Our survey customers fly long lines, such as pipelines, rivers and coast, from farm tracks with no runway. They want one aircraft that takes off and lands upright, cruises on a fixed wing and stays up half a working day. So please design a twin tilt-rotor survey aircraft that runs on a hydrogen fuel cell. We expect to build 40 a year.

It carries 1.5 kg of payload and cruises for three hours at 70 km/h or better. It needs a full minute of hover at each end of the flight. Keep it under 25 kg loaded, or their permits get harder. Rate each rotor for 135 N, the wing for a 3 g pull-up and the landing for 2 m/s on rough ground, at 0 to 40 °C. Our tethered test rig supplies 44 V and 6.3 kW, so I'd like it to hover on that. Span up to 3.6 m, height up to 0.85 m. Taken apart for the van, no piece may be over 2.8 m long or 1.4 m wide, and one person should manage it with hand tools. The gas supplier fills one cylinder: 9 litres, 300 bar, 180 mm across, 644 mm long, neck M18 x 1.5. The camera turret has an 80 mm ball and four M3 threads at 72 x 40 mm, and must see all round and straight down. Leaked gas must not collect inside, relief and purge gas go outside, and one action on the ground must kill the drives and shut the gas.

We have mills, lathes, a router, lasers, a press brake, welding, thermoforming and filament, resin and nylon powder printers. Outside firms do castings, mouldings, extrusions, gears, springs, circuit boards and coatings. Nobody here does composite lay-up, but stock sheet, bar and tube of every usual kind are easy to buy.

---

**Hover and cruise want different machines**

I start from weight. I budget 17 kg, but the parts add up to about 19.75 kg with the camera turret. Leads of 0.5 kg and the other 1.1 kg of payload make that 21.35 kg, so I have to design for 21.5 kg, or 211 N. In cruise, a wing of 0.89 m² at 22 m/s needs a lift coefficient of 211 / (296 × 0.89) = 0.8, or 1.0 at 70 km/h, where the stall margin is untested. That gives a span of 3,200 mm, with a 339 mm root chord and about 200 mm at the tip.

Cruise takes about 600 W by estimate and hover about 6.3 kW at 19.5 kg. An 800 W stack weighs 1.4 kg, so a stack sized for hover would weigh about 11 kg. I use the 800 W stack for cruise and a 12-cell, 4 Ah lithium pack of 1.3 kg for the peaks. A converter recharges the pack in flight.

**Getting the wing out of the wash**

Rotors on the wing tips would be simple, but at 1,500 mm out, 135 N bends the wing's root by about 200 N m at full thrust. I put them 381 mm out. The 508 mm propellers then sweep over the wing, and a fixed wing would cover about 73 percent of each disc. Tilting the whole wing clears the disc, but then nothing fixed is left to carry the outer panels.

So between 140 and 605 mm the wing is three strips. The front one tilts with the motor, the rear one is a flap that drops to 90 degrees, and a narrow level strip between them hides the main spar. Seen from above, that leaves about a third of the disc covered.

The spar is a 30 x 26 mm carbon tube in one length. At 3 g I take 150 N on each outer wing at 17 kg, which becomes 190 N at 21.5 kg. With the inner wing's lift that makes about 215 N m beside the pod: 215,000 / 1,155 mm³ = 186 MPa. The outer wings plug in on 26 mm joiners, each kept by one M4 bolt. The joiner sees 190 N × 0.43 m = 82 N m, about 130 MPa across the bolt's hole before the stress rise at its edge. Beyond rib 1 the panel spar sees 147 N × 370 mm / 270 mm³ = 200 MPa if the skins take none. Hole and panel spar are the places to watch in a load test.

**The tilt joint**

Each motor stands on an aluminium arm, bonded and pinned to a 24 x 22 mm carbon torque tube. Its thrust line crosses the tilt axis, so thrust asks no torque of the drive. The 1.7 kg unit, centred at most about 130 mm ahead of the axis, asks 2.2 N m, or 6.5 N m at 3 g. A 6 N m servo through 24 and 48 teeth gives 12 N m before losses. Full thrust bends the tube by 18 N m, or 45 MPa.

In level flight the spar slopes by roughly 50 N m × 0.55 m / 1,200 N m² = 0.02 rad between the tube's two bearings. Ball bearings would bind at more than a degree, so I choose PTFE-lined spherical bearings: 20 mm bore in the wing plate, 12 mm in the root rib. The inner end is a hollow 7075 spindle with a 14 mm bore, through which the motor's supply and signal leads pass. An encoder on the spindle reads the tilt directly. There is no brake, so the servo has to hold.

The motor is a direct-drive outrunner of 220 rpm/V with a peak of 5.5 kW. At 5,500 / 42 = 131 A it gives 0.043 × 131 = 5.6 N m. Its 150 A controller lies inside the tilting strip, with its fins in an opening underneath that the wash reaches.

The other surfaces ask little. A flap, with about 0.04 m² behind its hinge, needs roughly 0.5 N m at cruise pressure against 1 N m rated. An aileron needs 0.2 N m and a ruddervator under 0.1, each against 0.4. Each servo lies inside the skin.

**Keeping the weight under the axis**

In the hover, roll comes from unequal thrust and yaw from unequal tilt. Pitch comes only from tilting both rotors against the weight that hangs below. The centre of gravity therefore has to lie under the tilt axis at y 86. With the cylinder in the long nose balancing the boom and tail, I estimate it at y 89.5 and 57 mm below the axis. The other 1.1 kg of payload hangs at y -6 and moves it to about y 84.

Tilt runs to 120 degrees, because 30 degrees past upright gives 19.75 × 9.81 × 0.057 × sin 30° = 5.5 N m of pitch. That is modest. A lower pod would give more, but it would need longer legs. Whether 5.5 N m holds in gusts must be worked out before release; if not, the pod has to hang lower.

**A body without lay-up**

With no laminating, I let bought carbon tubes carry the main loads and make the shell from formed polycarbonate, 0.9 to 1.0 mm thick. Moulded skins would need large tools for forty aircraft a year. Forming needs only a plug, and shapes that drop off it. Closed or hollow shapes, such as flaps, strips, saddle, tail cone and legs, are sintered in PA12 and need openings for the powder. Frames and the lightly loaded ribs are laser-cut birch plywood. Aluminium goes where bearings, screws or concentrated lift arrive.

Two plywood side beams carry the forebody from the frames that hold the wing. The rear frame, 9 mm thick, takes the boom's socket. The boom is a 100 x 98 mm carbon tube. I choose a V-tail because it needs two fins where a cross tail needs three. Each fin plugs on by its spar and is locked by one M4 screw, so its servo can be reached.

The nylon legs are hollow springs. A 2 m/s landing brings 43 J. At an estimated 4.6 N/mm each, four legs stroke 68 mm while the rotors still carry the weight. The camera ball starts 98 mm up, so under 30 mm is left. I estimate 39 MPa in the leg, which is close to what sintered nylon stands. The inner bolt's pull of about 3,750 N goes through a 15 mm washer at 25 MPa.

**Gas, current and leads**

The cylinder lies on rubber in two cradles under two sprung bands, below a magnetic hatch. Relief and purge hoses run unbroken to pipes through the belly. Slots in the crown let stray gas rise out, and a sensor high on the front frame has the valve shut. The arming plug parts both battery and stack from the distribution block. Pulling it stops the drives, and the normally closed gas valve shuts.

Outer-wing leads run inside the spar to a blind-mate plug in the joiner. Tail leads run inside the boom.

**Order of building**

Frames, keel tubes and beams are joined first and bonded into the belly. Avionics, camera, legs, stack, battery and boom follow. The wing centre is built on the bench, lowered between the front and rear frames and held by four M5 bolts. Its leads are plugged in before the saddle's two covers close. Outer wings, tail, propellers and cylinder come last.

**Against the brief**

- Payload 1.5 kg: met in mass and balance if it hangs in the camera's place; there is no other mount for it. I take the turret as part of the 1.5 kg; is that right? A second load under the belly would hang in its view and crowd the stack's outlets.
- Under 25 kg: met at an estimated 21.5 kg, or 22.2 kg with wider legs, though well over my budget.
- Three hours at 70 km/h: to be tested. 0.185 kg of hydrogen × 33 kWh/kg × 0.45 gives 2.7 kWh, or about 4.5 hours at 600 W.
- One minute of hover: met on paper. Loaded, it draws 7.3 kW / 42 V = 174 A, as the pack sags; less the stack's 16 A, that empties 4 Ah in 91 seconds, or 87 at 40 °C. A pack at 0 °C gives less, still to be measured. The second hover depends on recharging in cruise.
- Hover on 44 V and 6.3 kW: missed, at about 7.3 kW loaded. It holds only near 19.5 kg, and without payload the aircraft still weighs 19.85 kg, which takes 6.3 × (19.85 / 19.5)^1.5 = 6.5 kW. Could your rig give 7.3 kW? Otherwise leave the payload and the outer wings, roughly 1 kg each, off for the rig: 18 kg then takes 6.3 × (18 / 19.5)^1.5 = 5.6 kW.
- 135 N a rotor: missed on paper at 40 °C, and still to be tested. Scaled from 68 A, or 3.0 kW, a motor in the hover, it asks 5.0 kW. A motor with a 4.8 kW peak would stop at about 131 N, so I take one of 5.5 kW, for a tenth in hand, though with its controller it adds 125 g a side. At full thrust the pair draws 2 × 5,000 / 42 = 238 A and the rest of the aircraft 7 A; less the stack's 16 A, the pack gives 229 A. At 50 C it would be good for only 200 A, so I choose 60 C, or 240 A, with a 250 A main fuse and 125 A for each motor. At 40 °C thin air asks 5.2 kW, so plug and block carry 2 × 5,200 / 42 + 7 = 255 A against 250 A, and the pack 239 A. Pack, fuses, plug and block need higher ratings.
- 3 g and 2 m/s: to be tested, panel spar, joiner hole and legs first. Rough ground is missed: two legs landing alone would see 39 × 1.41 = 55 MPa, more than sintered nylon stands, and stroke 68 × 1.41 = 96 mm, which leaves the camera ball 2 mm. Nylon legs twice as wide would come back to 39 MPa and 68 mm, but with nothing in hand, about 0.65 kg more weight and 7,500 N on each inner bolt. The legs' section and material, their bolts and mounts, and the belly's openings have still to be worked out for a landing on two.
- Span 3,200 and height 735 mm: met, under 3,600 and 850 mm.
- Van: met, within 2,800 x 1,400 mm. The body is 2,470 mm long and, with its propellers crosswise, 1,270 mm wide without its outer wings, which are about 1,130 mm long with their joiners. One bolt a side frees them. Loading the 18 kg body alone has yet to be tried.
- 0 to 40 °C: to be tested. An ABS aileron grows 629 × 0.00009 × 20 = 1.1 mm from 20 °C, within its 2 mm of float. In the sun its charcoal skin can pass 55 °C, where that is used up, so it needs light paint or more float.
- Cylinder and turret: both fit. The turret pans 180 degrees each way and tilts past straight down, but the four legs cross its view near level, so seeing all round is met only in part. Curing that takes legs that fold in flight, and weight; would you accept four narrow blind strips?
- Gas safety and the single action: not met yet. Gas can rise through the boom into an unvented tail, so the boom's mouth needs a seal. The plug lies under the belly between the propellers, so it needs a pull cord to behind the tail. Neither is modelled yet, and all is to be tested.

The main risk still open is that losing one rotor or one tilt drive in the hover, or before the wing carries, loses the aircraft. So that nobody is under it, the autopilot has still to be set to keep both phases inside a fence over roped-off ground, not to arm without that fence, and to stop both motors on such a failure. Each flight plan sizes the ground from height, speed and drift. The stop is to be tried on the rig first. Can your crews rope off such ground?

The model that follows doesn't have the stronger legs, the higher ratings, the boom's seal or the pull cord yet, and they hold up its release.

design.py (build123d, millimetres) builds the pieces and their assembly, and ends with product, the parts list, where each made piece names the folder of its shop programs. Its other words: bodies: what moves as one, the first standing still; joins: how the copies of a body hold; joints: a tree, each at 0 in the pose drawn; loops: pins that close a linkage; couples: gears, screws, belts and cables; cables: drawn only; order: each copy with the way it comes from, and how far; show: about six seconds of the product at work; yearly: how many are made in a year; spec: the ratings, loads, sizes and flows of such a product; drives: what moves each axis; tools: tool points with their payload; balances: it walks, flies, swims or balances. Part 1 of 5:

FILE: design.py
"""Twin tilt-rotor fuel-cell survey aircraft, in cruise. x: span, left wing positive; y: aft; z: up from the floor."""

import functools
import math
from bisect import bisect
from itertools import accumulate

from build123d import *


GLUE = 0.15  # bond line
PLY, BEAM_PLY, HEAVY_PLY, REAR_PLY = 3, 4, 6, 9

# ---- Pod. Rows: y, half width, bottom, top, height of the widest line, fullness above and below it, draft
WAIST, DRAFT = 312, 3  # where belly and hatch part, and how the sides lean in above it
POD = [
    (-964, 4, 283, 289, 286, 2.1, 2.2, DRAFT),
    (-959, 22, 272, 293, 285, 2.1, 2.2, DRAFT),
    (-944, 44, 258, 298, 285, 2.1, 2.2, DRAFT),
    (-919, 62, 242, 307, 288, 2.1, 2.2, DRAFT),
    (-885, 72, 230, 320, 299, 2.1, 2.2, DRAFT),
    (-850, 78, 221, 336, WAIST, 2.1, 2.2, DRAFT),
    (-800, 86, 214, 361, WAIST, 2.1, 2.2, DRAFT),
    (-700, 99, 211, 405, WAIST, 2.1, 2.2, DRAFT),
    (-550, 107, 214, 452, WAIST, 2.2, 2.2, DRAFT),
    (-400, 110, 217, 475, WAIST, 2.3, 2.2, DRAFT),
    (-200, 110, 222, 492, WAIST, 2.4, 2.1, DRAFT),
    (0, 110, 228, 498, WAIST, 2.5, 2.0, DRAFT),
    (200, 108, 234, 500, WAIST, 2.5, 2.0, DRAFT),
    (300, 106, 240, 500, WAIST, 2.5, 2.0, DRAFT),
    (378, 103, 256, 500, WAIST, 2.5, 2.0, DRAFT),
    (410, 100, 273, 499, 332, 2.5, 2.0, DRAFT),
    (440, 92, 297, 496, 362, 2.4, 2.0, DRAFT),
    (465, 78, 321, 487, 388, 2.3, 2.0, DRAFT),
    (480, 63, 338, 470, 399, 2.2, 2.0, DRAFT),
    (488, 54, 347, 456, 401, 2.1, 2.0, DRAFT),
]
POD_WALL, HATCH_WALL, HATCH_GAP = 1.0, 0.9, 0.2
NOSE_SEAM, HATCH_SEAM, END_SEAM = -850, -15, 378  # nose and hatch seams
NOSE_STATIONS = (-964, -962, -958, -951, -941, *range(-930, NOSE_SEAM + 1, 10))
SHOULDER_SEAM, SADDLE_SEAMS, FLANGE = 400, (118, 219), (6, 2)  # the printer's room sets these seams
END_STATIONS = (END_SEAM, 394, 410, 425, 440, 453, 465, 474, 481, 488)
FRONT_FRAME_Y, REAR_FRAME_Y = 28, 300  # the faces that the wing plates lie between
FRONT_FACE, REAR_FACE = FRONT_FRAME_Y - HEAVY_PLY, REAR_FRAME_Y + REAR_PLY
CRADLE_YS, STOP_FRAME_Y = (-540, -230), -631
# A beam on each side carries the forebody and the cylinder from the wing's frames: outline in y and z, then its holes
BEAM_X, BEAM_FOOT, BEAM_TOP, BEAM_TENON = 92.5, 284, 372, (300, 330)
BEAM = [(CRADLE_YS[0] - HEAVY_PLY / 2, BEAM_FOOT), (200, BEAM_FOOT), (REAR_FRAME_Y, BEAM_TENON[0]), (REAR_FACE, BEAM_TENON[0]), (REAR_FACE, BEAM_TENON[1]), (REAR_FRAME_Y, BEAM_TENON[1]),
        (40, BEAM_TOP), (0, BEAM_TOP), (-170, 356), (-235, 330), (-330, 308), (CRADLE_YS[0] - HEAVY_PLY / 2, 308)]
BEAM_HOLES = [(-262, 304, 18), (-196, 314, 34), (-150, 321, 42), (-103, 323, 40), (-46, 326, 42), (-3, 328, 34), (62, 326, 52), (122, 322, 48), (176, 317, 40), (222, 315, 32), (262, 315, 24)]
COVER_SCREW, COVER_TAB = (72, 430), (14, 3)  # the saddle's front and rear are covers, screwed to the frames from inside
CROWN_VENT, CROWN_VENT_XS, CROWN_VENT_YS = (22, 2), (-27, 0, 27), (126, 345)  # stray hydrogen leaves here, at the top of the pod
END_VENT, END_VENT_AT, END_VENT_LEAN = (56, 22), (70, 362), 28  # the pod's end is open on each side of the boom, which airs the battery and its leads
RAIL_ENDS, RAIL_WIDTH = (-830, -17), 11.5
MAGNET_YS, HATCH_PIN_YS = (-800, -650, -500, -350, -200, -50), (-760, -100)
VENT_WIDTH, VENT_PITCH = 10, 18  # cooling slots in the belly
INLET_Y, INLET_LENGTHS, OUTLET_LENGTHS = -165, (80, 80, 80, 80, 80), (58, 86, 94, 86, 58)

# ---- Legs. Rows: x and z of the centre line, chord, thickness, slope below level, and the sweep in y of a front and a rear leg
LEG_YS = (-90, 288)
LEG = [
    (54, 230, 21, 22, 0, 0, 0),
    (72, 228, 38, 26, 0, 0, 0),
    (92, 229, 43, 25, 3, 0, 0),
    (130, 225, 45, 23, 12, 0, 0),
    (170, 212, 45, 20, 26, -1, 0),
    (205, 191, 44, 19, 39, -2, 1),
    (231, 165, 41, 19, 56, -4, 7),
    (244, 131, 35, 20, 76, -17, 38),
    (254, 95, 32, 19, 84, -46, 77),
    (264, 62, 28, 17, 88, -85, 106),
    (271, 36, 24, 12, 90, -116, 127),
]
LEG_WALL, LEG_HOLLOW, POWDER_HOLE = (5.5, 4), (5, 21), 4  # wall across the chord and the thickness; first and last hollow section
FOOT = [(36, 0, 24, 12), (30, 6, 26, 13), (24, 11, 32, 15), (19, 16, 44, 19), (14, 19, 55, 22), (9, 21, 62, 24), (4, 21, 64, 25)]  # height, sweep, length, width
ANKLE_PIN = (5, 20, 42)  # diameter, length, lean
LEG_ON_BED = ((0, 74, 0), (-33, -33, 55))  # a leg is built along the printer's diagonal
SOLE = 4
MOUNT = (140, 24, 14)  # leg mount: length, width, height
MOUNT_Z, LEG_ROOT_X, LEG_PAD = 242, 32, 24
LEG_BOLT_XS, MOUNT_SCREW_X = (42, 62), 22
LEG_WASHER = (15, 5.3, 1.2)  # ISO 7093, which spreads the bolts' pull over the nylon
MOUNT_THREAD, MOUNT_HOLE, MOUNT_HOLE_XS, FOOT_WALL = 12, 8, (32, 52), 3
KEEL_X, KEEL_D = 10, 10  # two tubes join the mounts, so that the legs' pitching moments cancel

# ---- Wing. Ordinates in percent of the chord: station, upper side, lower side
WING_FOIL = [(0, 0, 0), (0.5, 1.3, -1), (2, 2.8, -2), (5, 4.6, -2.9), (10, 6.6, -3.6), (18, 8.6, -4), (28, 9.9, -4), (40, 10.2, -3.6),
             (52, 9.5, -3.1), (64, 7.8, -2.4), (76, 5.3, -1.6), (88, 2.65, -0.8), (100, 0, 0)]
TAIL_FOIL = [(s, h, -h) for s, h in ((0, 0), (0.5, 0.9), (2, 1.7), (5, 2.6), (10, 3.5), (18, 4.4), (28, 4.9), (40, 4.9), (52, 4.4), (64, 3.7), (76, 2.6), (88, 1.3), (100, 0))]
SKIN, SKIN_LIFT = 0.9, 0.08  # each skin stands half a bond line off the chord plane
CHORD_Z, ROOT_LEAD, ROOT_TRAIL = 444, -8, 331
LEAD_SWEEP, TRAIL_SWEEP, DIHEDRAL = 2.1, -5, 0.7
ROOT_X, NACELLE_X, PANEL_X, TIP_X = 140, 381, 605, 1500  # the wing tapers from the nacelle outward
SIDE_GAP = 2
# The saddle over the pod: x, share of its full rise; then station, rise of the upper side and of the lower side
SADDLE_SHARE = [(-30, 0.91), (0, 1), (30, 0.91), (50, 0.75), (70, 0.5), (85, 0.29), (100, 0.12), (120, 0.02), (ROOT_X, 0)]
SADDLE_RISE = [(0, 64, 64), (2, 59, 62), (10, 52, 38), (28, 45, 0), (52, 42, 0), (76, 47, 0), (100, 59, 0)]
SADDLE_TAIL = 45  # its reach behind the trailing edge
# Wing tip rows: x, leading edge, trailing edge, rise, roll
WING_TIP = [(1520, 34, 231, 0, 0), (1540, 38, 231, 1, 6), (1558, 48, 233, 4, 15), (1573, 66, 236, 10, 26), (1585, 94, 239, 17, 36), (1593, 135, 242, 24, 44),
            (1598, 185, 245, 30, 48), (1600, 226, 246, 33, 50)]
TIP_NOSE = (0, 0, 0.5, 1, 3, 7)  # what a swept leading edge adds to the wall of a wing's or fin's tip, row by row
PITOT_X, PITOT_D, PITOT_OUT, PITOT_IN = 1515, 6, 13, 24
SPAR_Y, SPAR_Z, SPAR_D, SPAR_BORE = 178, 454, 30, 26
FITTING, ROOT_RIB, METAL_RIB = 16, 6, 4  # a fitting on each end of the spar holds the root rib, which stays on the inner wing
FITTING_SCREWS = [(161.5, 468.5), (194, 465), (192.5, 440), (165, 439.5)]
SPAR_BOLT_X, SPAR_SEAT, SPAR_HOLE = PANEL_X - FITTING / 2, 16.5, 4.1  # keeps the outer wing on; head and nut bear this far from the spar's axis
SPAR_BOLT_SEATS = (9, 12)
SPAR_MARK, SPAR_MARK_X = (16, 9, 0.6), 160  # the oval round the inner fairing's glue port
JOINER_ENDS, WING_PLUG = (470, 800), (20, 14, 8)  # the plug's length, and its nose
SPAR_LEAD_X, JOINER_LEAD_X, SPAR_LEAD_HOLE = 40, 697, 8  # the outer wing's leads enter and leave on the neutral axis
PANEL_SPAR_Y, PANEL_SPAR_Z, PANEL_SPAR_D = 120, 6.5, 20  # its end enters the root rib and sets the incidence
RIB_XS, RIB_THICKNESSES = (790, 985, 1170, 1350), (METAL_RIB, PLY, PLY, PLY)
PANEL_START = ROOT_RIB + 0.6
# Foam webs tie the skins together, so that no free strip is over 38 wide. Rows: x and y of each end
WEB, WEB_BRIDGE, WEB_ROOT, WEB_TIP = 2, 3, PANEL_X + PANEL_START + METAL_RIB + 0.2, TIP_X - 7.5
WEBS = [(WEB_ROOT, 28, WEB_TIP, 54), (WEB_ROOT, 62, WEB_TIP, 79), (WEB_ROOT, 98, WEB_TIP, 103), (WEB_ROOT, 134, WEB_TIP, 134), (WEB_ROOT, 161, WEB_TIP, 157), (RIB_XS[0] + 2.5, 198, RIB_XS[2] - 2, 184)]
NOSE_STRIP, ROOT_CORE, ROOT_CORE_XS = 5, 8, (-90, -52)  # both skins lap on the strip; two cores tie them inboard of the aileron's servo
AILERON_X, AILERON_SPAN, AILERON_CHORD, AILERON_GAP = 742, 641, 45, 5
COVE, REAR_SPAR_Y, REAR_SPAR = 5, 9, 4  # skin's edge and rear spar ahead of the hinge
HORN, PUSHROD, HINGE_RIB = 18, 42, 8  # linkage under the wing
PIN_D, PIN_BORE, COLLAR, END_FLOAT = 6, 4, (10, 4), 2  # a control surface is located at its root, and is free to grow outward
HINGE_EYE, HINGE_SLOT = (3, 4.8), (6, 5.5)  # the aileron's middle hinge: width and radius; its slot's width and reach behind the axis
FLAP_Y, FLAP_Z, FLAP_NOSE, FLAP_TUBE = 243, 449, 45, 10
PRINT_WALL, END_RIB, SADDLE_WALL, SADDLE_RIB = 0.85, 2, 1.2, 3
SERVO_COVER, SERVO_COVER_AT = (45, 50, 3.1, 1), (-22.5, -32)  # under the aileron's servo, from its hinge
STRIP_VENT, STRIP_VENT_XS, DRIVER_HOLE = (40, 14), (45, 105, 165), 7  # in the strips' rear faces, from the nacelle
STRIP_SCREW, STRIP_BOSS = (4.5, -50), (9, 5)  # under the motor arm

# ---- Tilt joint
TILT_Y, TILT_Z, TILT_TAIL, TILT_LIP = 86, 452, 70, (160, 436)
PLATE_X, PLATE = 56, 8
PLATE_OUTLINE = [(FRONT_FRAME_Y, 394), (149, 394), (153, 429), (272, 429), (280, 394), (REAR_FRAME_Y, 394), (REAR_FRAME_Y, 426), (285, 466), (215, 466), (192, 477), (64, 479), (FRONT_FRAME_Y, 428)]
PLATE_WINDOWS = [(48, 433, 14, 14), (142, 454, 26, 32), (211, 447, 20, 22)]
WING_BOLT_Z, PLATE_THREAD, SPAR_SEAT_D = 412, 15, SPAR_D + 0.1
# The spar bends between the tilt bearings, so they are spherical, ISO 12240-1: bore, outside, ball's width, ring's width, sphere
BEARING, END_BEARING = (20, 35, 16, 12, 29), (12, 22, 10, 7, 18)
BEARING_GRIP, BEARING_LIP = 0.02, 1  # the seats are N7, with a lip to stop on
BEARING_X, END_BEARING_X = PLATE_X + PLATE - BEARING_LIP - BEARING[3] / 2, PANEL_X + ROOT_RIB - BEARING_LIP - END_BEARING[3] / 2
RETAINER_R, RETAINER_ANGLES, RETAINER, SPACER = 21.5, (0, 90, 180), 1.5, BEARING[3] + BEARING_LIP - PLATE
SERVO_PILOT = (44, 30.06, 5.5)  # milled lands hold the tilt servo's case, and so set the gears' centres
ENCODER_HOLES = [(33, 5), (33, -5)]
MODULE, WHEEL_TEETH, PINION_TEETH, BACKLASH = 1, 48, 24, 0.06
PINION_Z = TILT_Z - MODULE * (WHEEL_TEETH + PINION_TEETH) / 2
WHEEL_BOSS, WHEEL_FACE, PINION_FACE = 3, 8, 10
WHEEL_HOLES = (6, 34, 6)  # count, circle, diameter
KEY = (3, 10, 1.8, 1.4)  # DIN 6885 A 3 x 3: width, length, depth in shaft and in hub
KEYSEAT = KEY[0] - 0.02  # P9
SPINDLE_X, SPINDLE_BORE, TUBE_D, TUBE_WALL = 35, 14, 24, 1
TUBE_ENDS, TUBE_HOLE_X = (80, 598), 205
SPINDLE_THREAD = (5.7, 15)  # M20 x 1, from and to
KEY_Z, SPINDLE_PIN_Z = 35, 57
SPINDLE_PIN, ARM_PIN, PIN_PLAY, ARM_SLEEVE = (3, 6), (4, 32), 0.1, (21.9, 19, 36)  # pins clock spindle and arm to the tube, and a sleeve backs its wall
# Turned profiles: radius, height
SPINDLE = [(7.5, 0), (8.5, 0), (9, 0.5), (9, 4.7), (9.5, 5.2), (10, 5.7), (10, 41), (12, 41), (12, 45), (10.9, 45), (10.9, 68.5), (10.4, 69), (7.5, 69), (7, 68.5), (7, 0.5)]
STUB = [(9, -16), (10.4, -16), (10.9, -15.5), (10.9, 0), (11.8, 0), (11.8, 3), (5.99, 3), (5.99, 13), (5.4, 14), (3.5, 14), (3.5, -2), (9, -2)]
# Servos: length, width, depth below the lugs' face, height above it, shaft from the end, lug hole pitches, lug hole, spline (25 teeth)
TILT_SERVO = (65, 30, 36, 9, 15, (75, 17), 4.5, 8)
FLAP_SERVO = (40, 20, 29, 9, 10, (48, 10), 3.4, 6)
THIN_SERVO = (30, 10, 23, 7, 5, (36, 0), 2.4, 6)
LUG, SPLINE, FLAT_LUG_PITCH = 2.5, 4.5, 37
FLAP_COUPLER, RUDDER_COUPLER = (9.5, 12, 14), (9.5, 6, 20)  # diameter, length, shank length

# ---- Nacelle. Its own z points forward along the thrust line, from the back of the motor plate
NACELLE_Y, NACELLE_R = -12, 45
FAIRING = [(NACELLE_R, -3.8), (43.5, -18), (40.5, -32), (34, -62), (28.5, -92), (24.5, -113), (15, -137)]
MOTOR_PLATE, MOTOR_PLATE_D = 4, 86.6
MOTOR_CIRCLE, COWL_CIRCLE, PROP_CIRCLE = 40, 74, 22
ARM_SCREW_Z, LEAD_LANE, MOTOR_WINDOWS, COWL_LUG = 10, 29.5, (25.5, 39), 11
ARM_WIDTH, ARM_BOSS = 16, 17
ARM_WINDOW, ARM_BORE, ARM_THREAD = (-48, 58, 20, 6), TUBE_D + 0.2, 14
CONTROLLER, CONTROLLER_AT, CONTROLLER_HOLES = (80, 36, 13), (-92, -40), (68, 26)  # from the nacelle's centre and the tilt axis
CONTROLLER_FINS, CONTROLLER_BAY = (13, 4.5, 8), (92, 39, 3)  # its fins stand in the propeller's wash, in an opening under the strip
BRACKET, BRACKET_Z, BRACKET_HOLES, BRACKET_WINDOW = 1.5, -1, ((-50, 13.5), (-30, 13.5)), (54, 20)
COWL_LENGTH, COWL_SKIRT, COWL_WALL = 45, 3.5, 1.5  # the motor's fan blows out between cowl and backplate
ROTOR_FACE, HUB, PROP_R, PROP_PITCH = 62.5, (36, 18, 10), 254, 305  # 20 x 12 inch
BACKPLATE = [(5.01, 0), (40.5, 0), (40.5, -3), (43.5, -3), (43.5, -12.5), (45, -12.5), (45, 1.5), (41.5, 1.5), (41.5, 2.6), (41.1, 3), (5.01, 3)]
SPINNER_GROOVE, SPINNER_RIM = (2.5, 3), (1.2, 2.5, 0.2)  # the backplate keeps the spinner's slotted rim from spreading: width and depth; wall, length and play
BACKPLATE_HOLES, PROP_ANGLES = (6, 60, 20), (7, 1)
PROP_CLAMP = [(0, 0), (15.5, 0), (16, 0.5), (16, 3.5), (15.5, 4), (4.5, 4), (4.5, 54), (4, 54.5), (0, 54.5)]
POST_THREAD = 10
SPINNER = [(45, 0), (43, 18), (38, 40), (30, 60), (21, 76), (12, 86), (4, 90)]
SPINNER_BEAD = [(42.6, 17), (39.2, 34), (39, 24)]  # runs round inside it, at the roots of the blades' slots
BLADE = [(12, 22, 11), (30, 23, 10), (47, 25, 9), (70, 35, 7), (100, 43, 5.5), (135, 44, 4.5), (170, 39, 3.6), (205, 31, 2.8), (235, 20, 2), (PROP_R, 8, 1.2)]  # radius, chord, thickness

# ---- Boom and tail, in the boom's frame
BOOM_Z, BOOM_RISE, BOOM_D, BOOM_WALL, CONE_WALL = 387, 1.7, 100, 1, 1.2
BOOM_START, CONE_SEAM, CAP_SEAM = 313, 1170, 1448
SOCKET_BOLT, SOCKET_FLANGE, SOCKET_END, SOCKET_WALL, SOCKET_PLAY = 44, 8, 404, 2.2, 0.5
BOOM_PIN, BOOM_PIN_YS, BOOM_PIN_RS = (5, 8), (384, 1160), (54, 49.9)  # two pins clock the boom in its socket, and two the tail on the boom
END_SCREW_Y = 476
CONE = [(1150, 50, -50, 50), (CONE_SEAM, 50, -50, 50), (1290, 50, -49, 50), (1370, 47, -43, 49), (1420, 41, -30, 47), (CAP_SEAM, 35, -19, 44), (1475, 26, -7, 39),
        (1495, 14, 7, 32), (1502, 7, 14, 26), (1504, 2, 18, 22)]
CAP_STATIONS = (CAP_SEAM, 1460, 1472, 1483, 1492, 1498, 1502, 1504)
TAIL_Z, TAIL_DIHEDRAL = 16.5, 30
TAIL_ROOT, TAIL_SEAM, TAIL_LEAD, TAIL_TRAIL, TAIL_SWEEP, RUDDER_SWEEP = 56, 455, 1187, 1421, 18.6, 8
TAIL_TIP = [(482, 1331, 1481), (508, 1341, 1485), (531, 1354, 1489), (548, 1376, 1496), (560, 1411, 1503), (567, 1458, 1508), (570, 1494, 1510)]
TAIL_SPAR_Y, TAIL_SPAR_D, TAIL_SPAR_ENDS = 1298, 10, (-44, 431)  # parallel to the hinge, and on into the fin's tip
FIN_RIB_XS, FIN_RIB_WINDOWS = (61, 420), (9, 6)
FIN_BOND, FIN_BED = 0.03, 0.5  # the skins lie on the inner rib's pad, and in a bed of elastic polyurethane on the rest of it, which expands more than they do
# A fin plugs on by its spar, and comes off for its servo's sake. A tongue on its inner rib sets the incidence, and one screw from below locks it
TONGUE_AT, TONGUE, TONGUE_TIP, TONGUE_PLAY = (49.5, 1250), (17, 12, 6), 5.5, 0.3
TONGUE_WALL, FIN_SCREW_GRIP, FIN_SCREW_WELL = 1.5, 2.5, 8.5
SPAR_PAD, SOCKET_WEB = (20, 6), (14, 2)  # the rib is thicker round the spar, and a web ties the spar's socket to the root fairing
RUDDER_CHORD, RUDDER_ENDS, RUDDER_SERVO, RUDDER_EYE = 36, (4, 396), -16, 10

# ---- Supply and avionics
TANK_D, TANK_LENGTH, TANK_NECK_Y, TANK_Z = 180, 644, -21, 345
CRADLE_SEAT_D, DOME_SEAT_D = TANK_D + 4, 160  # stop frame and leg frame hold the cylinder by its domes
LINER, TRIM_LIP = 2.3, (4, 1)  # rubber lies between the cylinder and all that holds it, and takes up its swelling
TANK_ROD, BAND, STRAP = (50, 256, 8, 4), (12, 0.6), (20, 1.2)
BAND_YS, TANK_ROD_ENDS = (CRADLE_YS[0] + 11.5, CRADLE_YS[1] - 11.5), (STOP_FRAME_Y - 5, CRADLE_YS[1] + 5)
PORT_Y, PORT_R, FEED_PORT, RELIEF_PORT, UNION = 1, 24, 90, 180, 22  # on the regulator
VENT_X, VENT_PIPE = 74, (10, 9, 238, 275)  # the relief and purge hoses go overboard through two pipes: outside, bore, from and to
SENSOR_Z, SENSOR = 481, (30, 16, 10)
CELL, CELL_Y, TRAY_Z, TRAY = (146, 260, 112), 164, 372, 1.5
TRAY_WIDTH, TRAY_FLANGE, TRAY_SCREW = 164, 19, (70, 383)
CELL_HOLES, STANDOFF_HOLE, CLINCH_HOLES = (120, 220), 4.2, {3: 4.2, 4: 5.4}
CONVERTER, CONVERTER_Y, CONVERTER_HOLES = (100, 70, 20), 75, (92, 62)
BOARD, BOARD_Y, BOARD_HOLES, STANDOFF = (150, 110, 1.6), 230, (140, 100), 8
BOARD_CORNER = 3
# Sockets on the power board: x, y, height of the mouth. Those of a drive or probe are mirrored for the right side
SOCKETS = {"bus": (0, 36, 16), "controller": (50, 3, 4), "encoder": (50, 14, 4), "pitot": (50, 25, 4), "tilt": (68, 3, 11), "aileron": (69, 18, 7), "flap": (69, 32, 7), "rudder": (44, 49, 7),
           "monitor": (22, 49, 4), "valve": (-22, 49, 7), "autopilot": (32, 12, 4), "sensor": (32, 33, 4), "camera": (-32, 6, 7), "cell": (-32, 20, 4), "pressure": (-32, 32, 4)}
CELL_SOCKET, GAS_PORT, PURGE_PORT = (28, 150), (60, TANK_Z), (56, 312)
HARNESS_Z, HARNESS_SLOT = 237, (24, 7)  # passes the harness's plug
BATTERY, BATTERY_Y, BATTERY_Z = (146, 92, 44), 357, 294
ARMING_AT, FUSE_AT, UNIT_HEIGHT, SIGNAL_HOLE, CHARGE_HOLE = (-36, 268), (36, 274), 16, (82, 404), (76, 283)
ARMING_EARS, FUSE_EARS, SENSOR_EARS, ARMING_STUDS, FUSE_STUDS = [(22, -6), (-22, -6)], [(27, 0), (-27, 0)], [(20, 0), (-20, 0)], [(8, -6), (-8, -6)], [(10, 0), (-10, 0)]
EAR, TEE_NUT = 3, 4  # a unit's flange, and the hole for its nut
BUS_BLOCK, BUS_Z, BUS_SCREW_X = (66, 22, 16), 471, 28
AVIONICS_Z, AVIONICS_END = 262, -688
AUTOPILOT_Y, AUTOPILOT_HOLES, NOSE_UNITS_AT, NOSE_UNIT_EARS = -712, (104, 24), (30, -800), [(12, 30), (-12, -30)]
CAMERA_Y, CAMERA_Z, CAMERA_R, GIMBAL_TOP, GIMBAL_HOLES, DAMPERS = -6, 138, 40, 214, (72, 40), (94, 48)

C, LOW, HIGH = Align.CENTER, Align.MIN, Align.MAX
UP, DOWN = (C, C, LOW), (C, C, HIGH)
CUT, KEEP = Mode.SUBTRACT, Mode.INTERSECT


# ======== Geometry

def tan(degrees):
    return math.tan(math.radians(degrees))


def polar(radius, degrees):
    return radius * math.cos(math.radians(degrees)), radius * math.sin(math.radians(degrees))


def steps(start, end, count):
    return [start + (end - start) * k / count for k in range(count + 1)]


def grid(across, along):
    """The corners of a hole pattern."""
    return [(i * across / 2, j * along / 2) for i in (1, -1) for j in ((1, -1) if along else (0,))]


def circle_of(count, diameter, start=0):
    return [polar(diameter / 2, start + 360 * k / count) for k in range(count)]


def between(rows, where):
    """A table's columns at any value of its first one, on curves that never overshoot the rows."""
    k = min(max(bisect([r[0] for r in rows], where) - 1, 0), len(rows) - 2)
    width = rows[k + 1][0] - rows[k][0]
    t = (where - rows[k][0]) / width

    def slope(i, column):
        near = [(b[column] - a[column]) / (b[0] - a[0]) for a, b in zip(rows[max(i - 1, 0):i + 1], rows[max(i - 1, 0) + 1:i + 2])]
        return 2 * near[0] * near[-1] / (near[0] + near[-1]) if near[0] * near[-1] > 0 else 0

    return [(1 + 2 * t) * (1 - t) ** 2 * rows[k][c] + t * (1 - t) ** 2 * width * slope(k, c) + t * t * (3 - 2 * t) * rows[k + 1][c] + t * t * (t - 1) * width * slope(k + 1, c)
            for c in range(1, len(rows[0]))]


def evened(rows, count=14):
    """Sections of a tip at even steps along its leading edge."""
    run = [0, *accumulate(math.dist(a[:2], b[:2]) for a, b in zip(rows, rows[1:]))]
    return [between([(s, *row) for s, row in zip(run, rows)], s) for s in steps(0, run[-1], count)]


def at(point, way=(0, 0, 1), side=None):
    """A place whose z points along way, and its x along side."""
    return Plane(origin=point, x_dir=side, z_dir=way).location


def mirrored(place):
    """The same place on the right of the aircraft."""
    p = Plane(place)
    return at((-p.origin.X, p.origin.Y, p.origin.Z), (-p.z_dir.X, p.z_dir.Y, p.z_dir.Z), (p.x_dir.X, -p.x_dir.Y, -p.x_dir.Z))


def pair(*places):
    return [*places, *map(mirrored, places)]


def other_hand(part):
    with BuildPart() as piece:
        add(part)
        mirror(about=Plane.YZ, mode=Mode.REPLACE)
    return piece.part


def closed(*parts):
    """A wire through edges and points, joined by straight lines."""
    ends = [(p @ 0, p @ 1) if isinstance(p, Edge) else (Vector(p), Vector(p)) for p in parts]
    edges = []
    for part, (_, end), (start, _) in zip(parts, ends, ends[1:] + ends[:1]):
        edges += [part] * isinstance(part, Edge) + ([Edge.make_line(end, start)] if (end - start).length > 1e-6 else [])
    return Wire(edges)


def curve(points, first, last):
    return Edge.make_spline(points, [first, last], parameters=list(range(len(points))), scale=False)


def half_oval(y, half, rise, mid, fullness, way=1, draft=0):
    """Half a section across y, from its widest line at x = way * half over the crown to the other side."""
    points, lean = [], rise * tan(draft)
    for angle in steps(0, 180, 12):
        c, s = polar(1, angle)
        r = (abs(c) ** fullness + abs(s) ** fullness) ** (-1 / fullness)
        points.append(Vector(way * (half - lean * r * s) * r * c, y, mid + rise * r * s))
    return curve(points, *(Vector(-way * lean, 0, end * rise) * math.pi / 12 for end in (1, -1)))


def inset(rows, y, wall):
    """Half width, bottom and top of a body's section, a wall's thickness inside its skin."""
    row, before, after = (between(rows, y + d) for d in (0, -0.5, 0.5))
    return [row[i] + way * wall * math.hypot(1, after[i] - before[i]) for i, way in enumerate((-1, 1, -1))] + row[3:]


def oval(y, half, bottom, top, mid=None, above=2, below=2, draft=0):
    mid = (bottom + top) / 2 if mid is None else mid
    return closed(half_oval(y, half, top - mid, mid, above, 1, draft), half_oval(y, half, bottom - mid, mid, below, -1))


def body(rows, stations, wall=0):
    return Solid.make_loft([oval(y, *inset(rows, y, wall)) for y in stations])


def pod_arc(y, upper, wall=0, way=1):
    half, bottom, top, _, above, below, draft = inset(POD, y, wall)
    return half_oval(y, half, (top if upper else bottom) - WAIST, WAIST, above if upper else below, way, draft * upper)


def pod_stations(start, end):
    return steps(start, end, max(round((end - start) / 40), 3))


def pod_section(y, upper, wall, skirt):
    arc, drop, flare = pod_arc(y, upper, wall), Vector(0, 0, -skirt if upper else skirt), Vector(skirt * tan(DRAFT), 0, 0)
    return closed(arc, arc @ 1 + drop - flare, arc @ 0 + drop + flare) if skirt else closed(arc)


def pod_half(upper, start, end, wall=0, skirt=0):
    """The pod above or below its waist, carried on past it by a straight skirt."""
    return Solid.make_loft([pod_section(y, upper, wall, skirt) for y in pod_stations(start, end)])


def pod_shell(upper, start, end, wall=POD_WALL):
    return Solid.make_loft([closed(pod_arc(y, upper, POD_WALL - wall), pod_arc(y, upper, POD_WALL, -1)) for y in pod_stations(start, end)])


def pod_half_width(y, z):
    """Half the room inside the pod at that height, less a bond line."""
    half, bottom, top, mid, above, below, draft = inset(POD, y, POD_WALL + GLUE)
    crown, fullness = (top, above) if z > mid else (bottom, below)
    return (half - max(z - mid, 0) * tan(draft)) * (1 - ((z - mid) / (crown - mid)) ** fullness) ** (1 / fullness)


def frame_outline(y, thickness, gap=GLUE):
    """What fits in the pod over a frame's thickness, drawn in x and z."""
    a, b = (inset(POD, y + way * thickness / 2, POD_WALL + gap) for way in (-1, 1))
    return Plane.XZ.to_local_coords(Face(oval(0, min(a[0], b[0]), max(a[1], b[1]), min(a[2], b[2]), WAIST, *a[4:])))


def foil_sides(table, lead, trail, grow, short=0):
    """Upper and lower side as (y, z), nose to tail: grow outside the skin's inner face, and ending short of the trailing edge."""
    chord, sides = trail - lead - 2 * SKIN, []
    last = 100 - 100 * max(short - SKIN, 0) / chord
    rooted = [(math.sqrt(r[0]), *r[1:]) for r in table]
    stations = [s if s <= 40 else 40 + (s - 40) * (last - 40) / 60 for s, _, _ in table]
    for column, way in ((0, 1), (1, -1)):
        def spot(s):
            return Vector(lead + SKIN + chord * s / 100, chord * between(rooted, math.sqrt(s))[column] / 100)

        along = [Vector(0, way)] + [(spot(s + 0.05) - spot(s - 0.05)).normalized() for s in stations[1:]]
        points = [spot(s) + Vector(-t.Y, t.X) * way * grow for s, t in zip(stations, along)]
        if grow > 0 and not short:
            points[-1] += along[-1] * (trail - points[-1].X)
        sides.append([(p.X, p.Y) for p in points])
    return sides


def foil_edge(x, side, backward=False):
    points = [Vector(x, y, z) for y, z in side]
    nose, tail = Vector(0, 0, points[1].Z - points[0].Z), points[-1] - points[-2]
    return curve(points[::-1], -tail, -nose) if backward else curve(points, nose, tail)


def foil_wire(x, sides):
    return closed(foil_edge(x, sides[0]), foil_edge(x, sides[1], True))


def wing_edges(x):
    out = max(x - NACELLE_X, 0)
    return ROOT_LEAD + out * tan(LEAD_SWEEP), ROOT_TRAIL + out * tan(TRAIL_SWEEP)


def wing_sides(x, grow=SKIN, short=0, lift=0):
    return [[(y, z + lift) for y, z in side] for side in foil_sides(WING_FOIL, *wing_edges(x), grow, short)]


def inner_wing(start, end, grow=SKIN, short=0):
    return Solid.make_loft([foil_wire(x, wing_sides(x, grow, short, CHORD_Z)) for x in (start, end)], True)


def rib_outline(x, grow, short, lift=0):
    return Plane.YZ.to_local_coords(Face(foil_wire(0, wing_sides(x, grow, short, lift))))


def saddle_sides(x, grow, hollow=False):
    share = between(SADDLE_SHARE, abs(x))[0]
    trail = ROOT_TRAIL + SADDLE_TAIL * between([(0, 0), (0.1, 0.05), (0.5, 0.9), (1, 1)], share)[0]
    sides = foil_sides(WING_FOIL, ROOT_LEAD, trail, grow, hollow * (6 + 24 * (1 - share) ** 4))
    return [[(y, CHORD_Z + z + share * between(SADDLE_RISE, max(100 * (y - side[0][0]) / (trail - ROOT_LEAD), 0))[k]) for y, z in side] for k, side in enumerate(sides)]


def saddle(reach, grow, hollow=False):
    """The wing's centre, which arches over the pod."""
    return Solid.make_loft([foil_wire(x, saddle_sides(x, grow, hollow)) for x in steps(-reach, reach, 20)])


def tail_edges(s):
    return TAIL_LEAD + (s - TAIL_ROOT) * tan(TAIL_SWEEP), TAIL_TRAIL + (s - TAIL_ROOT) * tan(RUDDER_SWEEP)


def tail_body(start, end, grow=SKIN, short=0):
    return Solid.make_loft([foil_wire(s, foil_sides(TAIL_FOIL, *tail_edges(s), grow, short)) for s in (start, end)], True)


def spun(profile, mode=Mode.ADD, smooth=0):
    """Revolves (radius, height) points about z in the open part; the first few may lie on a spline."""
    points = [Vector(r, 0, z) for r, z in profile]
    outline = closed(Edge.make_spline(points[:smooth]), *points[smooth:]) if smooth else closed(*points)
    return revolve(Face(outline), Axis.Z, mode=mode)


def bore(places, diameter, depth, mode=CUT):
    """Holes, or with Mode.ADD bosses, down the z of each place."""
    with Locations(*places):
        Cylinder(diameter / 2, depth, align=DOWN, mode=mode)


PITCHES = {2: 0.4, 2.5: 0.45, 3: 0.5, 4: 0.7, 5: 0.8}
CLEARANCE = {2: 2.4, 2.5: 2.9, 3: 3.4, 4: 4.5, 5: 5.5}
COUNTERSINKS, LEAD_IN = {3: 6.8, 4: 9}, 0.5  # for ISO 10642; at the mouth of a seat


def seat(place, diameter, depth):
    """A bore with a lead-in."""
    bore([place], diameter, depth)
    with Locations(place):
        Cone(diameter / 2 - LEAD_IN, diameter / 2 + LEAD_IN, 2 * LEAD_IN, align=DOWN, mode=CUT)


def tapped(places, size, depth):
    """Blind threads, drilled three pitches deeper."""
    bore(places, size, depth)
    bore(places, size - PITCHES[size], depth + 3 * PITCHES[size])


def serration(diameter):
    """The 25-tooth spline of a servo."""
    return [polar(diameter / 2 - 0.3 * (k % 2), 90 + 7.2 * k) for k in range(50)]


def gear_outline(teeth):
    """Involute teeth of 20 degrees, one of them on x."""
    pitch = MODULE * teeth / 2
    base, root = pitch * math.cos(math.radians(20)), pitch - 1.25 * MODULE

    def involute(r):
        return math.degrees(math.sqrt((r / base) ** 2 - 1) - math.acos(base / r))

    flank = [(r, 90 / teeth - math.degrees(BACKLASH / 2 / pitch) + involute(pitch) - involute(r)) for r in steps(max(base, root), pitch + MODULE, 2)]
    parts = []
    for middle in steps(0, 360, teeth)[:-1]:
        rising, falling = ([polar(r, middle + way * a) for r, a in flank[::-way]] for way in (-1, 1))
        foot = [[polar(root, middle + way * flank[0][1])] * (root < base) for way in (-1, 1)]
        parts += [*foot[0], Edge.make_three_point_arc(*rising), Edge.make_three_point_arc(*falling), *foot[1]]
    return Face(closed(*parts))


def servo_holes(servo):
    length, _, _, _, shaft, (along, across), _, _ = servo
    return [(x, length / 2 - shaft + y) for y, x in grid(along, across)]


# ======== Frames of the assemblies, on the left

OUTBOARD, INBOARD, AFT, FORWARD, DOWNWARD = (1, 0, 0), (-1, 0, 0), (0, 1, 0), (0, -1, 0), (0, 0, -1)
PANEL = Pos(PANEL_X, 0, CHORD_Z) * Rot(0, -DIHEDRAL, 0)
WEDGE = [WING_FOIL[-3][k] / (100 - WING_FOIL[-3][0]) for k in (1, 2)]  # slopes of the wing's straight tail
HINGE_Z = (AILERON_CHORD - SKIN) * sum(WEDGE) / 2
HINGE = Pos(AILERON_X - PANEL_X, wing_edges(AILERON_X)[1], HINGE_Z) * Rot(0, 0, TRAIL_SWEEP) * Pos(0, -AILERON_CHORD, 0)  # in the panel
DROOP = Rot(-math.degrees(math.atan2(HINGE_Z, AILERON_CHORD)), 0, 0)
NACELLE = at((NACELLE_X, NACELLE_Y, TILT_Z), FORWARD, OUTBOARD)
BOOM = Pos(0, 0, BOOM_Z) * Rot(BOOM_RISE, 0, 0)
FINS = [Pos(0, 0, TAIL_Z) * Rot(0, -angle, 0) for angle in (TAIL_DIHEDRAL, 180 - TAIL_DIHEDRAL)]  # in the boom
RUDDER = Pos(TAIL_ROOT, TAIL_TRAIL, 0) * Rot(0, 0, RUDDER_SWEEP) * Pos(0, -RUDDER_CHORD, 0)  # in a fin
TAIL_SPAR = Pos(TAIL_ROOT, TAIL_SPAR_Y, 0) * Rot(0, 0, RUDDER_SWEEP)
FIN_LOCK = Pos(*TONGUE_AT) * Rot(0, 0, RUDDER_SWEEP)
FIN_LOCKS = [fin * FIN_LOCK * Rot(turn, 0, 0) * Pos(0, 0, TONGUE[2] / 2) for fin, turn in zip(FINS, (180, 0))]  # the tongues' undersides, in the boom
SOCKET_Z = BOOM_Z + REAR_FACE * tan(BOOM_RISE)
LEG_FRAME_Y = LEG_YS[0] + MOUNT[1] / 2 + HEAVY_PLY / 2
KEEL_Z, KEEL_ENDS = MOUNT_Z + MOUNT[2] / 2, (LEG_YS[0] - MOUNT[1] / 2, LEG_YS[1] + MOUNT[1] / 2 - 0.5)


def along_x(x, y=0, z=0):
    """A place whose z points outboard and whose y points aft."""
    return at((x, y, z), OUTBOARD, DOWNWARD)


RUDDER_SERVO_AT = RUDDER * along_x(RUDDER_SERVO) * Rot(0, 0, 180)
AILERON_SERVO_AT = HINGE * along_x(-HINGE_RIB, -PUSHROD)
SOCKET_PINS, CONE_PINS = ([at((way * r, y, 0), (way, 0, 0)) for way in (1, -1)] for y, r in zip(BOOM_PIN_YS, BOOM_PIN_RS))  # in the boom


# ======== Pod

def make_nose_cone():
    seam = NOSE_SEAM - GLUE
    with BuildPart() as piece:
        add(body(POD, [*NOSE_STATIONS[:-1], seam]))
        add(body(POD, [*NOSE_STATIONS[2:-1], seam - 2], POD_WALL + 0.3), mode=CUT)
        extrude(Face(oval(seam - 3, *inset(POD, seam, 8))), 4, dir=AFT, mode=CUT)
    return piece.part


def belly_openings():
    """Slots and windows seen from below, as x, y, width, length, corner radius."""
    outer, pipe = MOUNT[0] / 2 + 2.5, VENT_PIPE[0] + 1
    vents = [((k - 2) * VENT_PITCH, y, VENT_WIDTH, length, VENT_WIDTH / 2) for y, lengths in ((INLET_Y, INLET_LENGTHS), (CELL_Y, OUTLET_LENGTHS)) for k, length in enumerate(lengths)]
    legs = [(way * (LEG_ROOT_X - 2.5 + outer) / 2, LEG_YS[0], outer - LEG_ROOT_X + 2.5, MOUNT[1] + 4, 3.5) for way in (1, -1)]
    legs.append((0, LEG_YS[1], 2 * outer, MOUNT[1] + 4, 3.5))
    posts = [(x, CAMERA_Y + y, 11, 11, 5.5) for x, y in [*grid(*GIMBAL_HOLES), (0, 0)]]
    pipes = [(way * VENT_X, PORT_Y, pipe, pipe, pipe / 2) for way in (1, -1)]
    return [*vents, *legs, *posts, *pipes, (ARMING_AT[0], REAR_FACE + 9.5, 27, 16, 3.5)]


def opening(width, length, radius):
    if width == length == 2 * radius:
        return Circle(radius)
    return SlotOverall(length, width, rotation=90) if width == 2 * radius else RectangleRounded(width, length, radius)


def make_belly():
    with BuildPart() as piece:
        add(pod_shell(False, NOSE_SEAM, END_SEAM))
        with BuildSketch(Plane.XY.offset(GIMBAL_TOP - 10)):
            for x, y, *size in belly_openings():
                with Locations((x, y)):
                    opening(*size)
        extrude(amount=80, mode=CUT)
    return piece.part


def make_hatch():
    with BuildPart() as piece:
        add(pod_shell(True, NOSE_SEAM, HATCH_SEAM - 2 * GLUE, HATCH_WALL))
    return piece.part


def slab(axis, start, end):
    """All that lies between two planes across x (0), y (1) or z (2)."""
    corner, size = [-2000] * 3, [4000] * 3
    corner[axis], size[axis] = start, end - start
    return Solid.make_box(*size, Plane(corner))


def portion(part, *zones):
    with BuildPart() as piece:
        add(part)
        for zone in zones:
            add(zone, mode=KEEP)
    return piece.part


@functools.cache
def make_side_panel_left():
    return portion(pod_shell(True, HATCH_SEAM, END_SEAM), slab(0, 0, 200), slab(2, WAIST + HATCH_GAP, SHOULDER_SEAM - GLUE))


def make_side_panel_right():
    return other_hand(make_side_panel_left())


@functools.cache
def wing_centre():
    """The pod's shoulder, the saddle and both wing roots, open underneath; its middle has a flange at each seam."""
    seams = [slab(1, y, y + FLANGE[1]) for y in (SADDLE_SEAMS[0], SADDLE_SEAMS[1] - FLANGE[1])]
    with BuildPart() as piece:
        add(pod_half(True, HATCH_SEAM, END_SEAM))
        add(saddle(ROOT_X, SKIN))
        add(slab(2, SHOULDER_SEAM, 600), mode=KEEP)
        add(pod_half(True, HATCH_SEAM - 1, END_SEAM + 1, POD_WALL, 2).cut(*seams), mode=CUT)
        add(saddle(ROOT_X - SADDLE_RIB, SKIN - SADDLE_WALL, True).cut(*seams), mode=CUT)
        for y in SADDLE_SEAMS:
            inner = [(x, *(between(side, y)[0] for side in saddle_sides(x, SKIN - FLANGE[0]))) for x in steps(FLANGE[0] - ROOT_X, ROOT_X - FLANGE[0], 20)]
            window = closed(*(Edge.make_spline([(row[0], y - 3, row[k]) for row in inner[::way]]) for k, way in ((1, 1), (2, -1))))
            for outline in (window, oval(y - 3, *inset(POD, y, FLANGE[0]))):
                extrude(Face(outline), 6, dir=AFT, mode=CUT)
        bore(pair(along_x(ROOT_X + 1, SPAR_Y, SPAR_Z)), SPAR_D + 2 * GLUE, SADDLE_RIB + 1.5)
        with BuildSketch(Plane.XY.offset(480)):
            with Locations(*[(x, y) for x in CROWN_VENT_XS for y in CROWN_VENT_YS]):
                SlotOverall(*CROWN_VENT)
        extrude(amount=60, mode=CUT)
    return piece.part


def saddle_cover(start, end, tab_y, shaft, width):
    """Slides off a shaft, whose slot is open to the seam, once its two tabs are unscrewed from a frame."""
    (x, z), (size, thickness), (y, level) = COVER_SCREW, COVER_TAB, shaft
    seam = min(SADDLE_SEAMS, key=lambda s: abs(s - y))
    tabs = [Solid.make_box(40, thickness, size, Plane((side, tab_y, z - size / 2))) & pod_half(True, tab_y - 9, tab_y + 9, POD_WALL / 2) for side in (x - size / 2, size / 2 - x - 40)]
    with BuildPart() as piece:
        add(portion(wing_centre(), slab(1, start, end)))
        add(tabs)
        bore([at((way * x, tab_y, z), FORWARD) for way in (1, -1)], CLEARANCE[3], thickness)
        with BuildSketch(Plane.YZ.offset(ROOT_X - FLANGE[0] - 1), Plane.YZ.offset(-ROOT_X - 1)):
            SlotCenterPoint((seam, level), shaft, width)
        extrude(amount=FLANGE[0] + 2, mode=CUT)
    return piece.part


def make_saddle_front():
    return saddle_cover(HATCH_SEAM - 1, SADDLE_SEAMS[0], FRONT_FACE - COVER_TAB[1], (TILT_Y, TILT_Z), TUBE_D + 3)


def make_saddle_middle():
    return portion(wing_centre(), slab(1, *SADDLE_SEAMS))


def make_saddle_rear():
    return saddle_cover(SADDLE_SEAMS[1], END_SEAM + 1, REAR_FACE, (FLAP_Y, FLAP_Z), FLAP_TUBE + 0.3)


END_SCREW = BOOM * at((0, END_SCREW_Y, -BOOM_D / 2 - 7), DOWNWARD)


@functools.cache
def pod_end():
    """Slides along the boom and covers the battery."""
    start, collar = END_SEAM + GLUE, BOOM * at((0, 498, 0), AFT)
    seam = slab(2, SHOULDER_SEAM - FLANGE[1], SHOULDER_SEAM + FLANGE[1])
    inner = [(inset(POD, y, FLANGE[0] + 2)[0], y) for y in (start + 1, *END_STATIONS[1:-2])]
    with BuildPart() as piece:
        add(body(POD, [start, *END_STATIONS[1:]]))
        add(body(POD, [start + 2, *END_STATIONS[1:-1], END_STATIONS[-1] - 3], POD_WALL).cut(seam), mode=CUT)
        with BuildSketch(Plane.XY.offset(SHOULDER_SEAM)):
            Polygon(*[(x - 6 * (y < 430), y) for x, y in inner], *[(6 * (y < 430) - x, y) for x, y in inner[::-1]], align=None)
        extrude(amount=FLANGE[1] + 1, both=True, mode=CUT)
        extrude(Face(oval(start + 1, *inset(POD, END_SEAM, POD_WALL + 0.5))), 9, dir=FORWARD)
        extrude(Face(oval(start + 3, *inset(POD, END_SEAM, 2 * POD_WALL + 0.7))), 12, dir=FORWARD, mode=CUT)
        bore([collar * Pos(0, 0, -2)], BOOM_D + 4, 26, Mode.ADD)
        bore([END_SCREW * Pos(0, 0, 20)], 11, 26, Mode.ADD)
        bore([collar * Pos(0, 0, 5)], BOOM_D + 0.4, 45)
        bore([END_SCREW * Pos(0, 0, 30)], 5, 39)
        bore([END_SCREW * Pos(0, 0, 30)], 7, 30)
        with BuildSketch(Plane.XZ.offset(-END_STATIONS[3])):
            for way in (1, -1):
                with Locations((way * END_VENT_AT[0], END_VENT_AT[1])):
                    Ellipse(END_VENT[0] / 2, END_VENT[1] / 2, rotation=90 - way * END_VENT_LEAN)
        extrude(amount=-70, mode=CUT)
    return piece.part


def make_upper_pod_end():
    return portion(pod_end(), slab(2, SHOULDER_SEAM, 600))


def make_lower_pod_end():
    return portion(pod_end(), slab(2, 0, SHOULDER_SEAM))

def laid(part, turn):
    """The piece as it lies in the printer."""
    with BuildPart() as piece:
        add(part.moved(turn))
    return piece.part


ANKLE = Pos(0, 0, FOOT[0][0]) * Rot(ANKLE_PIN[2], 0, 0) * Pos(0, 0, ANKLE_PIN[1] / 2 + 0.5)  # in a foot, whose toe points aft


def foot_place(rear):
    return Pos(LEG[-1][0], LEG[-1][5 + rear], 0) * Rot(0, 0, 0 if rear else 180)


@functools.cache
def leg(rear):
    table = [(x, sweeps[rear], z, chord, thick, slope) for x, z, chord, thick, slope, *sweeps in LEG]
    run = [0, *accumulate(math.dist(a[:3], b[:3]) + abs(a[3] - b[3]) for a, b in zip(table, table[1:]))]
    rows, places, sections, rooms = [(s, *row) for s, row in zip(run, table)], [], [], []
    for s in steps(0, run[-1], 26):
        x, y, z, chord, thick, slope = between(rows, s)
        places.append(Pos(x, y, z) * Rot(0, slope, 0) * Rot(0, 0, 90))
        for loft_of, (across, through) in ((sections, (0, 0)), (rooms, LEG_WALL)):
            loft_of.append(oval(0, chord / 2 - across, through - thick / 2, thick / 2 - through, 0, 2.4, 2.4).moved(places[-1]))
    with BuildPart() as piece:
        with BuildSketch(Plane.XY.offset(MOUNT_Z)):
            with Locations((LEG_ROOT_X, 0)):
                RectangleRounded(MOUNT[0] / 2 - LEG_ROOT_X + 1, MOUNT[1], 3, align=(LOW, C))
        extrude(amount=-LEG_PAD)
        add(Solid.make_loft(sections))
        add(Solid.make_loft(rooms[LEG_HOLLOW[0]:LEG_HOLLOW[1] + 1]), mode=CUT)
        bore([places[LEG_HOLLOW[0] + 1], places[LEG_HOLLOW[1] - 1]], POWDER_HOLE, 15)
        bore([(x, 0, MOUNT_Z + 1) for x in LEG_BOLT_XS], CLEARANCE[5], LEG_PAD + 2)
        bore([(x, 0, MOUNT_Z - LEG_PAD) for x in LEG_BOLT_XS], LEG_WASHER[0] + 1, 6)
        bore([foot_place(rear) * ANKLE], ANKLE_PIN[0] + 0.1, ANKLE_PIN[1])
    return laid(piece.part, Rot(*LEG_ON_BED[rear]))


def make_front_leg_left():
    return leg(False)


def make_front_leg_right():
    return other_hand(leg(False))


def make_rear_leg_left():
    return leg(True)


def make_rear_leg_right():
    return other_hand(leg(True))


def make_foot():
    def through(rows, wall):
        return Solid.make_loft([oval(0, length / 2 - wall, wall - width / 2, width / 2 - wall, 0, 2.4, 2.4).moved(Pos(0, y, z) * Rot(0, 90, 0) * Rot(0, 0, 90)) for z, y, length, width in rows])

    with BuildPart() as piece:
        add(through(FOOT, 0))
        add(through([*FOOT[3:-1], (SOLE - 1, *FOOT[-1][1:])], FOOT_WALL), mode=CUT)
        bore([ANKLE], ANKLE_PIN[0] + 0.1, ANKLE_PIN[1] + 1)
    return piece.part


def make_sole():
    with BuildPart() as piece:
        with BuildSketch():
            Ellipse(FOOT[-1][3] / 2, FOOT[-1][2] / 2)
        extrude(amount=SOLE)
    return piece.part


# ======== Inner wing: tilting strip, spar fairing and flap, each in two lengths

def tilt_zone(inside=0):
    """What tilts, drawn in y and z: all ahead of a circle about the axis, and a lip low down, just ahead of the spar."""
    with BuildSketch() as zone:
        with Locations((TILT_Y, TILT_Z)):
            Circle(TILT_TAIL - inside)
            Rectangle(120, 120, align=(HIGH, C))
        if not inside:
            with Locations(TILT_LIP):
                Rectangle(60, 20, align=(HIGH, HIGH))
    return zone.sketch


def across_span(zone):
    return Solid.extrude(Plane.YZ * zone.face(), (PANEL_X + 50, 0, 0))


def fairing(wall):
    with BuildPart() as cone:
        profile = [(r - wall, z + (wall if k == 0 else 0)) for k, (r, z) in enumerate(FAIRING)]
        spun([*profile, (0, profile[-1][1]), (0, profile[0][1])], smooth=len(profile))
    return cone.part.moved(NACELLE * Rot(0, 0, 200))


@functools.cache
def tilt_strip(outer):
    """Rides on the torque tube and is screwed to the motor arm. Its rear face lets in the motor's air, and a driver to the motor's screws."""
    start, end = (NACELLE_X, PANEL_X - SIDE_GAP) if outer else (ROOT_X + SIDE_GAP, NACELLE_X)
    tip, rib, way = (end, NACELLE_X + 70, 1) if outer else (start, TUBE_HOLE_X - 18, -1)
    bays = [sorted(b) for b in ((NACELLE_X - way, rib), (rib + way * END_RIB, tip - way * END_RIB))]
    screw_at = Pos(NACELLE_X + way * STRIP_SCREW[0], TILT_Y + STRIP_SCREW[1], TILT_Z - ARM_BOSS - STRIP_BOSS[1])
    boss = Solid.make_box(STRIP_BOSS[0], STRIP_BOSS[0], 30, Plane(screw_at.position + Vector(-STRIP_BOSS[0] / 2, -STRIP_BOSS[0] / 2, STRIP_BOSS[1] - 30)))
    with BuildPart() as piece:
        add(inner_wing(start, end))
        add(across_span(tilt_zone()), mode=KEEP)
        add(fairing(0) & Solid.make_box(end - start, 400, 200, Plane((start, -100, 350))))
        for bay in bays:
            add(inner_wing(*bay, SKIN - PRINT_WALL, 30) & across_span(tilt_zone(PRINT_WALL)), mode=CUT)
        add(fairing(PRINT_WALL + 0.2), mode=CUT)
        add(boss & fairing(0.4))
        bore([screw_at * Pos(0, 0, STRIP_BOSS[1] + 1)], CLEARANCE[3], STRIP_BOSS[1] + 2)
        bore([screw_at], 6.2, 30)
        bore([along_x(end + 1, TILT_Y, TILT_Z)], TUBE_D + 0.3, end - start + 2)
        bore([along_x(rib + 5, y, TILT_Z) for y in (TILT_Y - 37, TILT_Y + 36)], 26, 10)
        with BuildSketch(Plane.XZ.offset(-TILT_Y - TILT_TAIL)):
            with Locations(*[(NACELLE_X + way * x, TILT_Z + 4) for x in STRIP_VENT_XS]):
                SlotOverall(*STRIP_VENT)
        extrude(amount=5, both=True, mode=CUT)
        bore([at((NACELLE_X + x, TILT_LIP[0] + 2, TILT_Z + z), AFT) for x, z in circle_of(4, MOTOR_CIRCLE, 45) if way * x > 0], DRIVER_HOLE, 14)
        if not outer:
            with BuildSketch(Plane.XY.offset(TILT_Z - 10)):
                with Locations((NACELLE_X + CONTROLLER_AT[0], TILT_Y + CONTROLLER_AT[1])):
                    RectangleRounded(*CONTROLLER_BAY)
            extrude(amount=-20, mode=CUT)
    return piece.part


ON_BED = Rot(46, 0, 0)  # a tilting strip is built across the printer's diagonal


def make_inner_strip_left():
    return laid(tilt_strip(False), ON_BED)


def make_inner_strip_right():
    return other_hand(make_inner_strip_left())


def make_outer_strip_left():
    return laid(tilt_strip(True), ON_BED)


def make_outer_strip_right():
    return other_hand(make_outer_strip_left())


def fairing_zone(inside=0):
    with BuildSketch() as zone:
        with Locations((SPAR_Y, SPAR_Z)):
            Rectangle(80, 64)
        with Locations((TILT_Y, TILT_Z)):
            Circle(TILT_TAIL + SIDE_GAP + inside, mode=CUT)
        with Locations((FLAP_Y, FLAP_Z)):
            Circle(FLAP_NOSE + SIDE_GAP + inside, mode=CUT)
        with Locations((TILT_LIP[0] + 1 + inside, TILT_LIP[1] + 1 + inside)):
            Rectangle(60, 30, align=(HIGH, HIGH), mode=CUT)
    return zone.sketch


@functools.cache
def spar_fairing(outer):
    start, end = (NACELLE_X, PANEL_X - FITTING - GLUE) if outer else (ROOT_X + GLUE, NACELLE_X)
    crown = Pos(SPAR_MARK_X, SPAR_Y, between(wing_sides(ROOT_X, lift=CHORD_Z)[0], SPAR_Y)[0]) * Rot(-5, 0, 0)
    with BuildPart() as piece:
        add(inner_wing(start, end))
        add(across_span(fairing_zone()), mode=KEEP)
        add(inner_wing(start + END_RIB, end - END_RIB, SKIN - PRINT_WALL, 30) & across_span(fairing_zone(PRINT_WALL)), mode=CUT)
        if not outer:
            with BuildSketch(Plane(crown * Pos(0, 0, -0.5))):
                Ellipse(SPAR_MARK[0] / 2 + 1, SPAR_MARK[1] / 2 + 1)
            extrude(amount=-SPAR_SEAT / 2)
            with BuildSketch(Plane(crown)):
                Ellipse(SPAR_MARK[0] / 2, SPAR_MARK[1] / 2)
            extrude(amount=SPAR_MARK[2], both=True, mode=CUT)
            bore([crown], 3, SPAR_SEAT)
        bore([along_x(end + 1, SPAR_Y, SPAR_Z)], SPAR_D + 2 * GLUE, end - start + 2)
    return piece.part


def spar_fitting_outline():
    with BuildSketch() as outline:
        add(rib_outline(PANEL_X, SKIN, 0, CHORD_Z))
        add(fairing_zone(), mode=KEEP)
        with Locations(Pos(TILT_LIP[0] + 1.1, TILT_LIP[1] + 1.1) * Rot(0, 0, 45)):
            Rectangle(20, 30, align=(HIGH, C), mode=CUT)
    return outline.sketch


def make_spar_fitting():
    """Bonded on the spar's end, about the middle of its length."""
    with BuildPart() as piece:
        with BuildSketch(Plane.YZ):
            add(spar_fitting_outline())
            holes([(SPAR_Y, SPAR_Z)], SPAR_SEAT_D)
            holes(FITTING_SCREWS, 3)
        extrude(amount=FITTING / 2, both=True)
        for x, way in ((FITTING / 2, OUTBOARD), (-FITTING / 2, INBOARD)):
            seat(at((x, SPAR_Y, SPAR_Z), way), SPAR_SEAT_D, 1)
        bore([(0, SPAR_Y, SPAR_Z + 30)], SPAR_HOLE, 60)
        bore([(0, SPAR_Y, SPAR_Z + SPAR_SEAT + 10)], SPAR_BOLT_SEATS[0], 10)
        bore([(0, SPAR_Y, SPAR_Z - SPAR_SEAT)], SPAR_BOLT_SEATS[1], 10)
    return piece.part


def make_inner_fairing_left():
    return spar_fairing(False)


def make_inner_fairing_right():
    return other_hand(spar_fairing(False))


def make_outer_fairing_left():
    return spar_fairing(True)


def make_outer_fairing_right():
    return other_hand(spar_fairing(True))


def flap_zone(inside=0):
    with BuildSketch() as zone:
        with Locations((FLAP_Y, FLAP_Z)):
            Circle(FLAP_NOSE - inside)
            Rectangle(120, 100, align=(LOW, C))
    return zone.sketch


@functools.cache
def flap(outer):
    start, end = (NACELLE_X, PANEL_X - SIDE_GAP) if outer else (ROOT_X + SIDE_GAP, NACELLE_X)
    middle = (start + end) / 2
    with BuildPart() as piece:
        add(inner_wing(start, end))
        add(across_span(flap_zone()), mode=KEEP)
        for bay in ((start + END_RIB, middle - 1), (middle + 1, end - END_RIB)):
            add(inner_wing(*bay, SKIN - PRINT_WALL, 8) & across_span(flap_zone(PRINT_WALL)), mode=CUT)
        bore([along_x(end + 1, FLAP_Y, FLAP_Z)], FLAP_TUBE + 0.2, end - start + 2)
        bore([along_x(x + 5, FLAP_Y - 24, FLAP_Z + 2) for x in (middle, NACELLE_X)], 17, 10)
    return piece.part


def make_inner_flap_left():
    return flap(False)


def make_inner_flap_right():
    return other_hand(flap(False))


def make_outer_flap_left():
    return flap(True)


def make_outer_flap_right():
    return other_hand(flap(True))
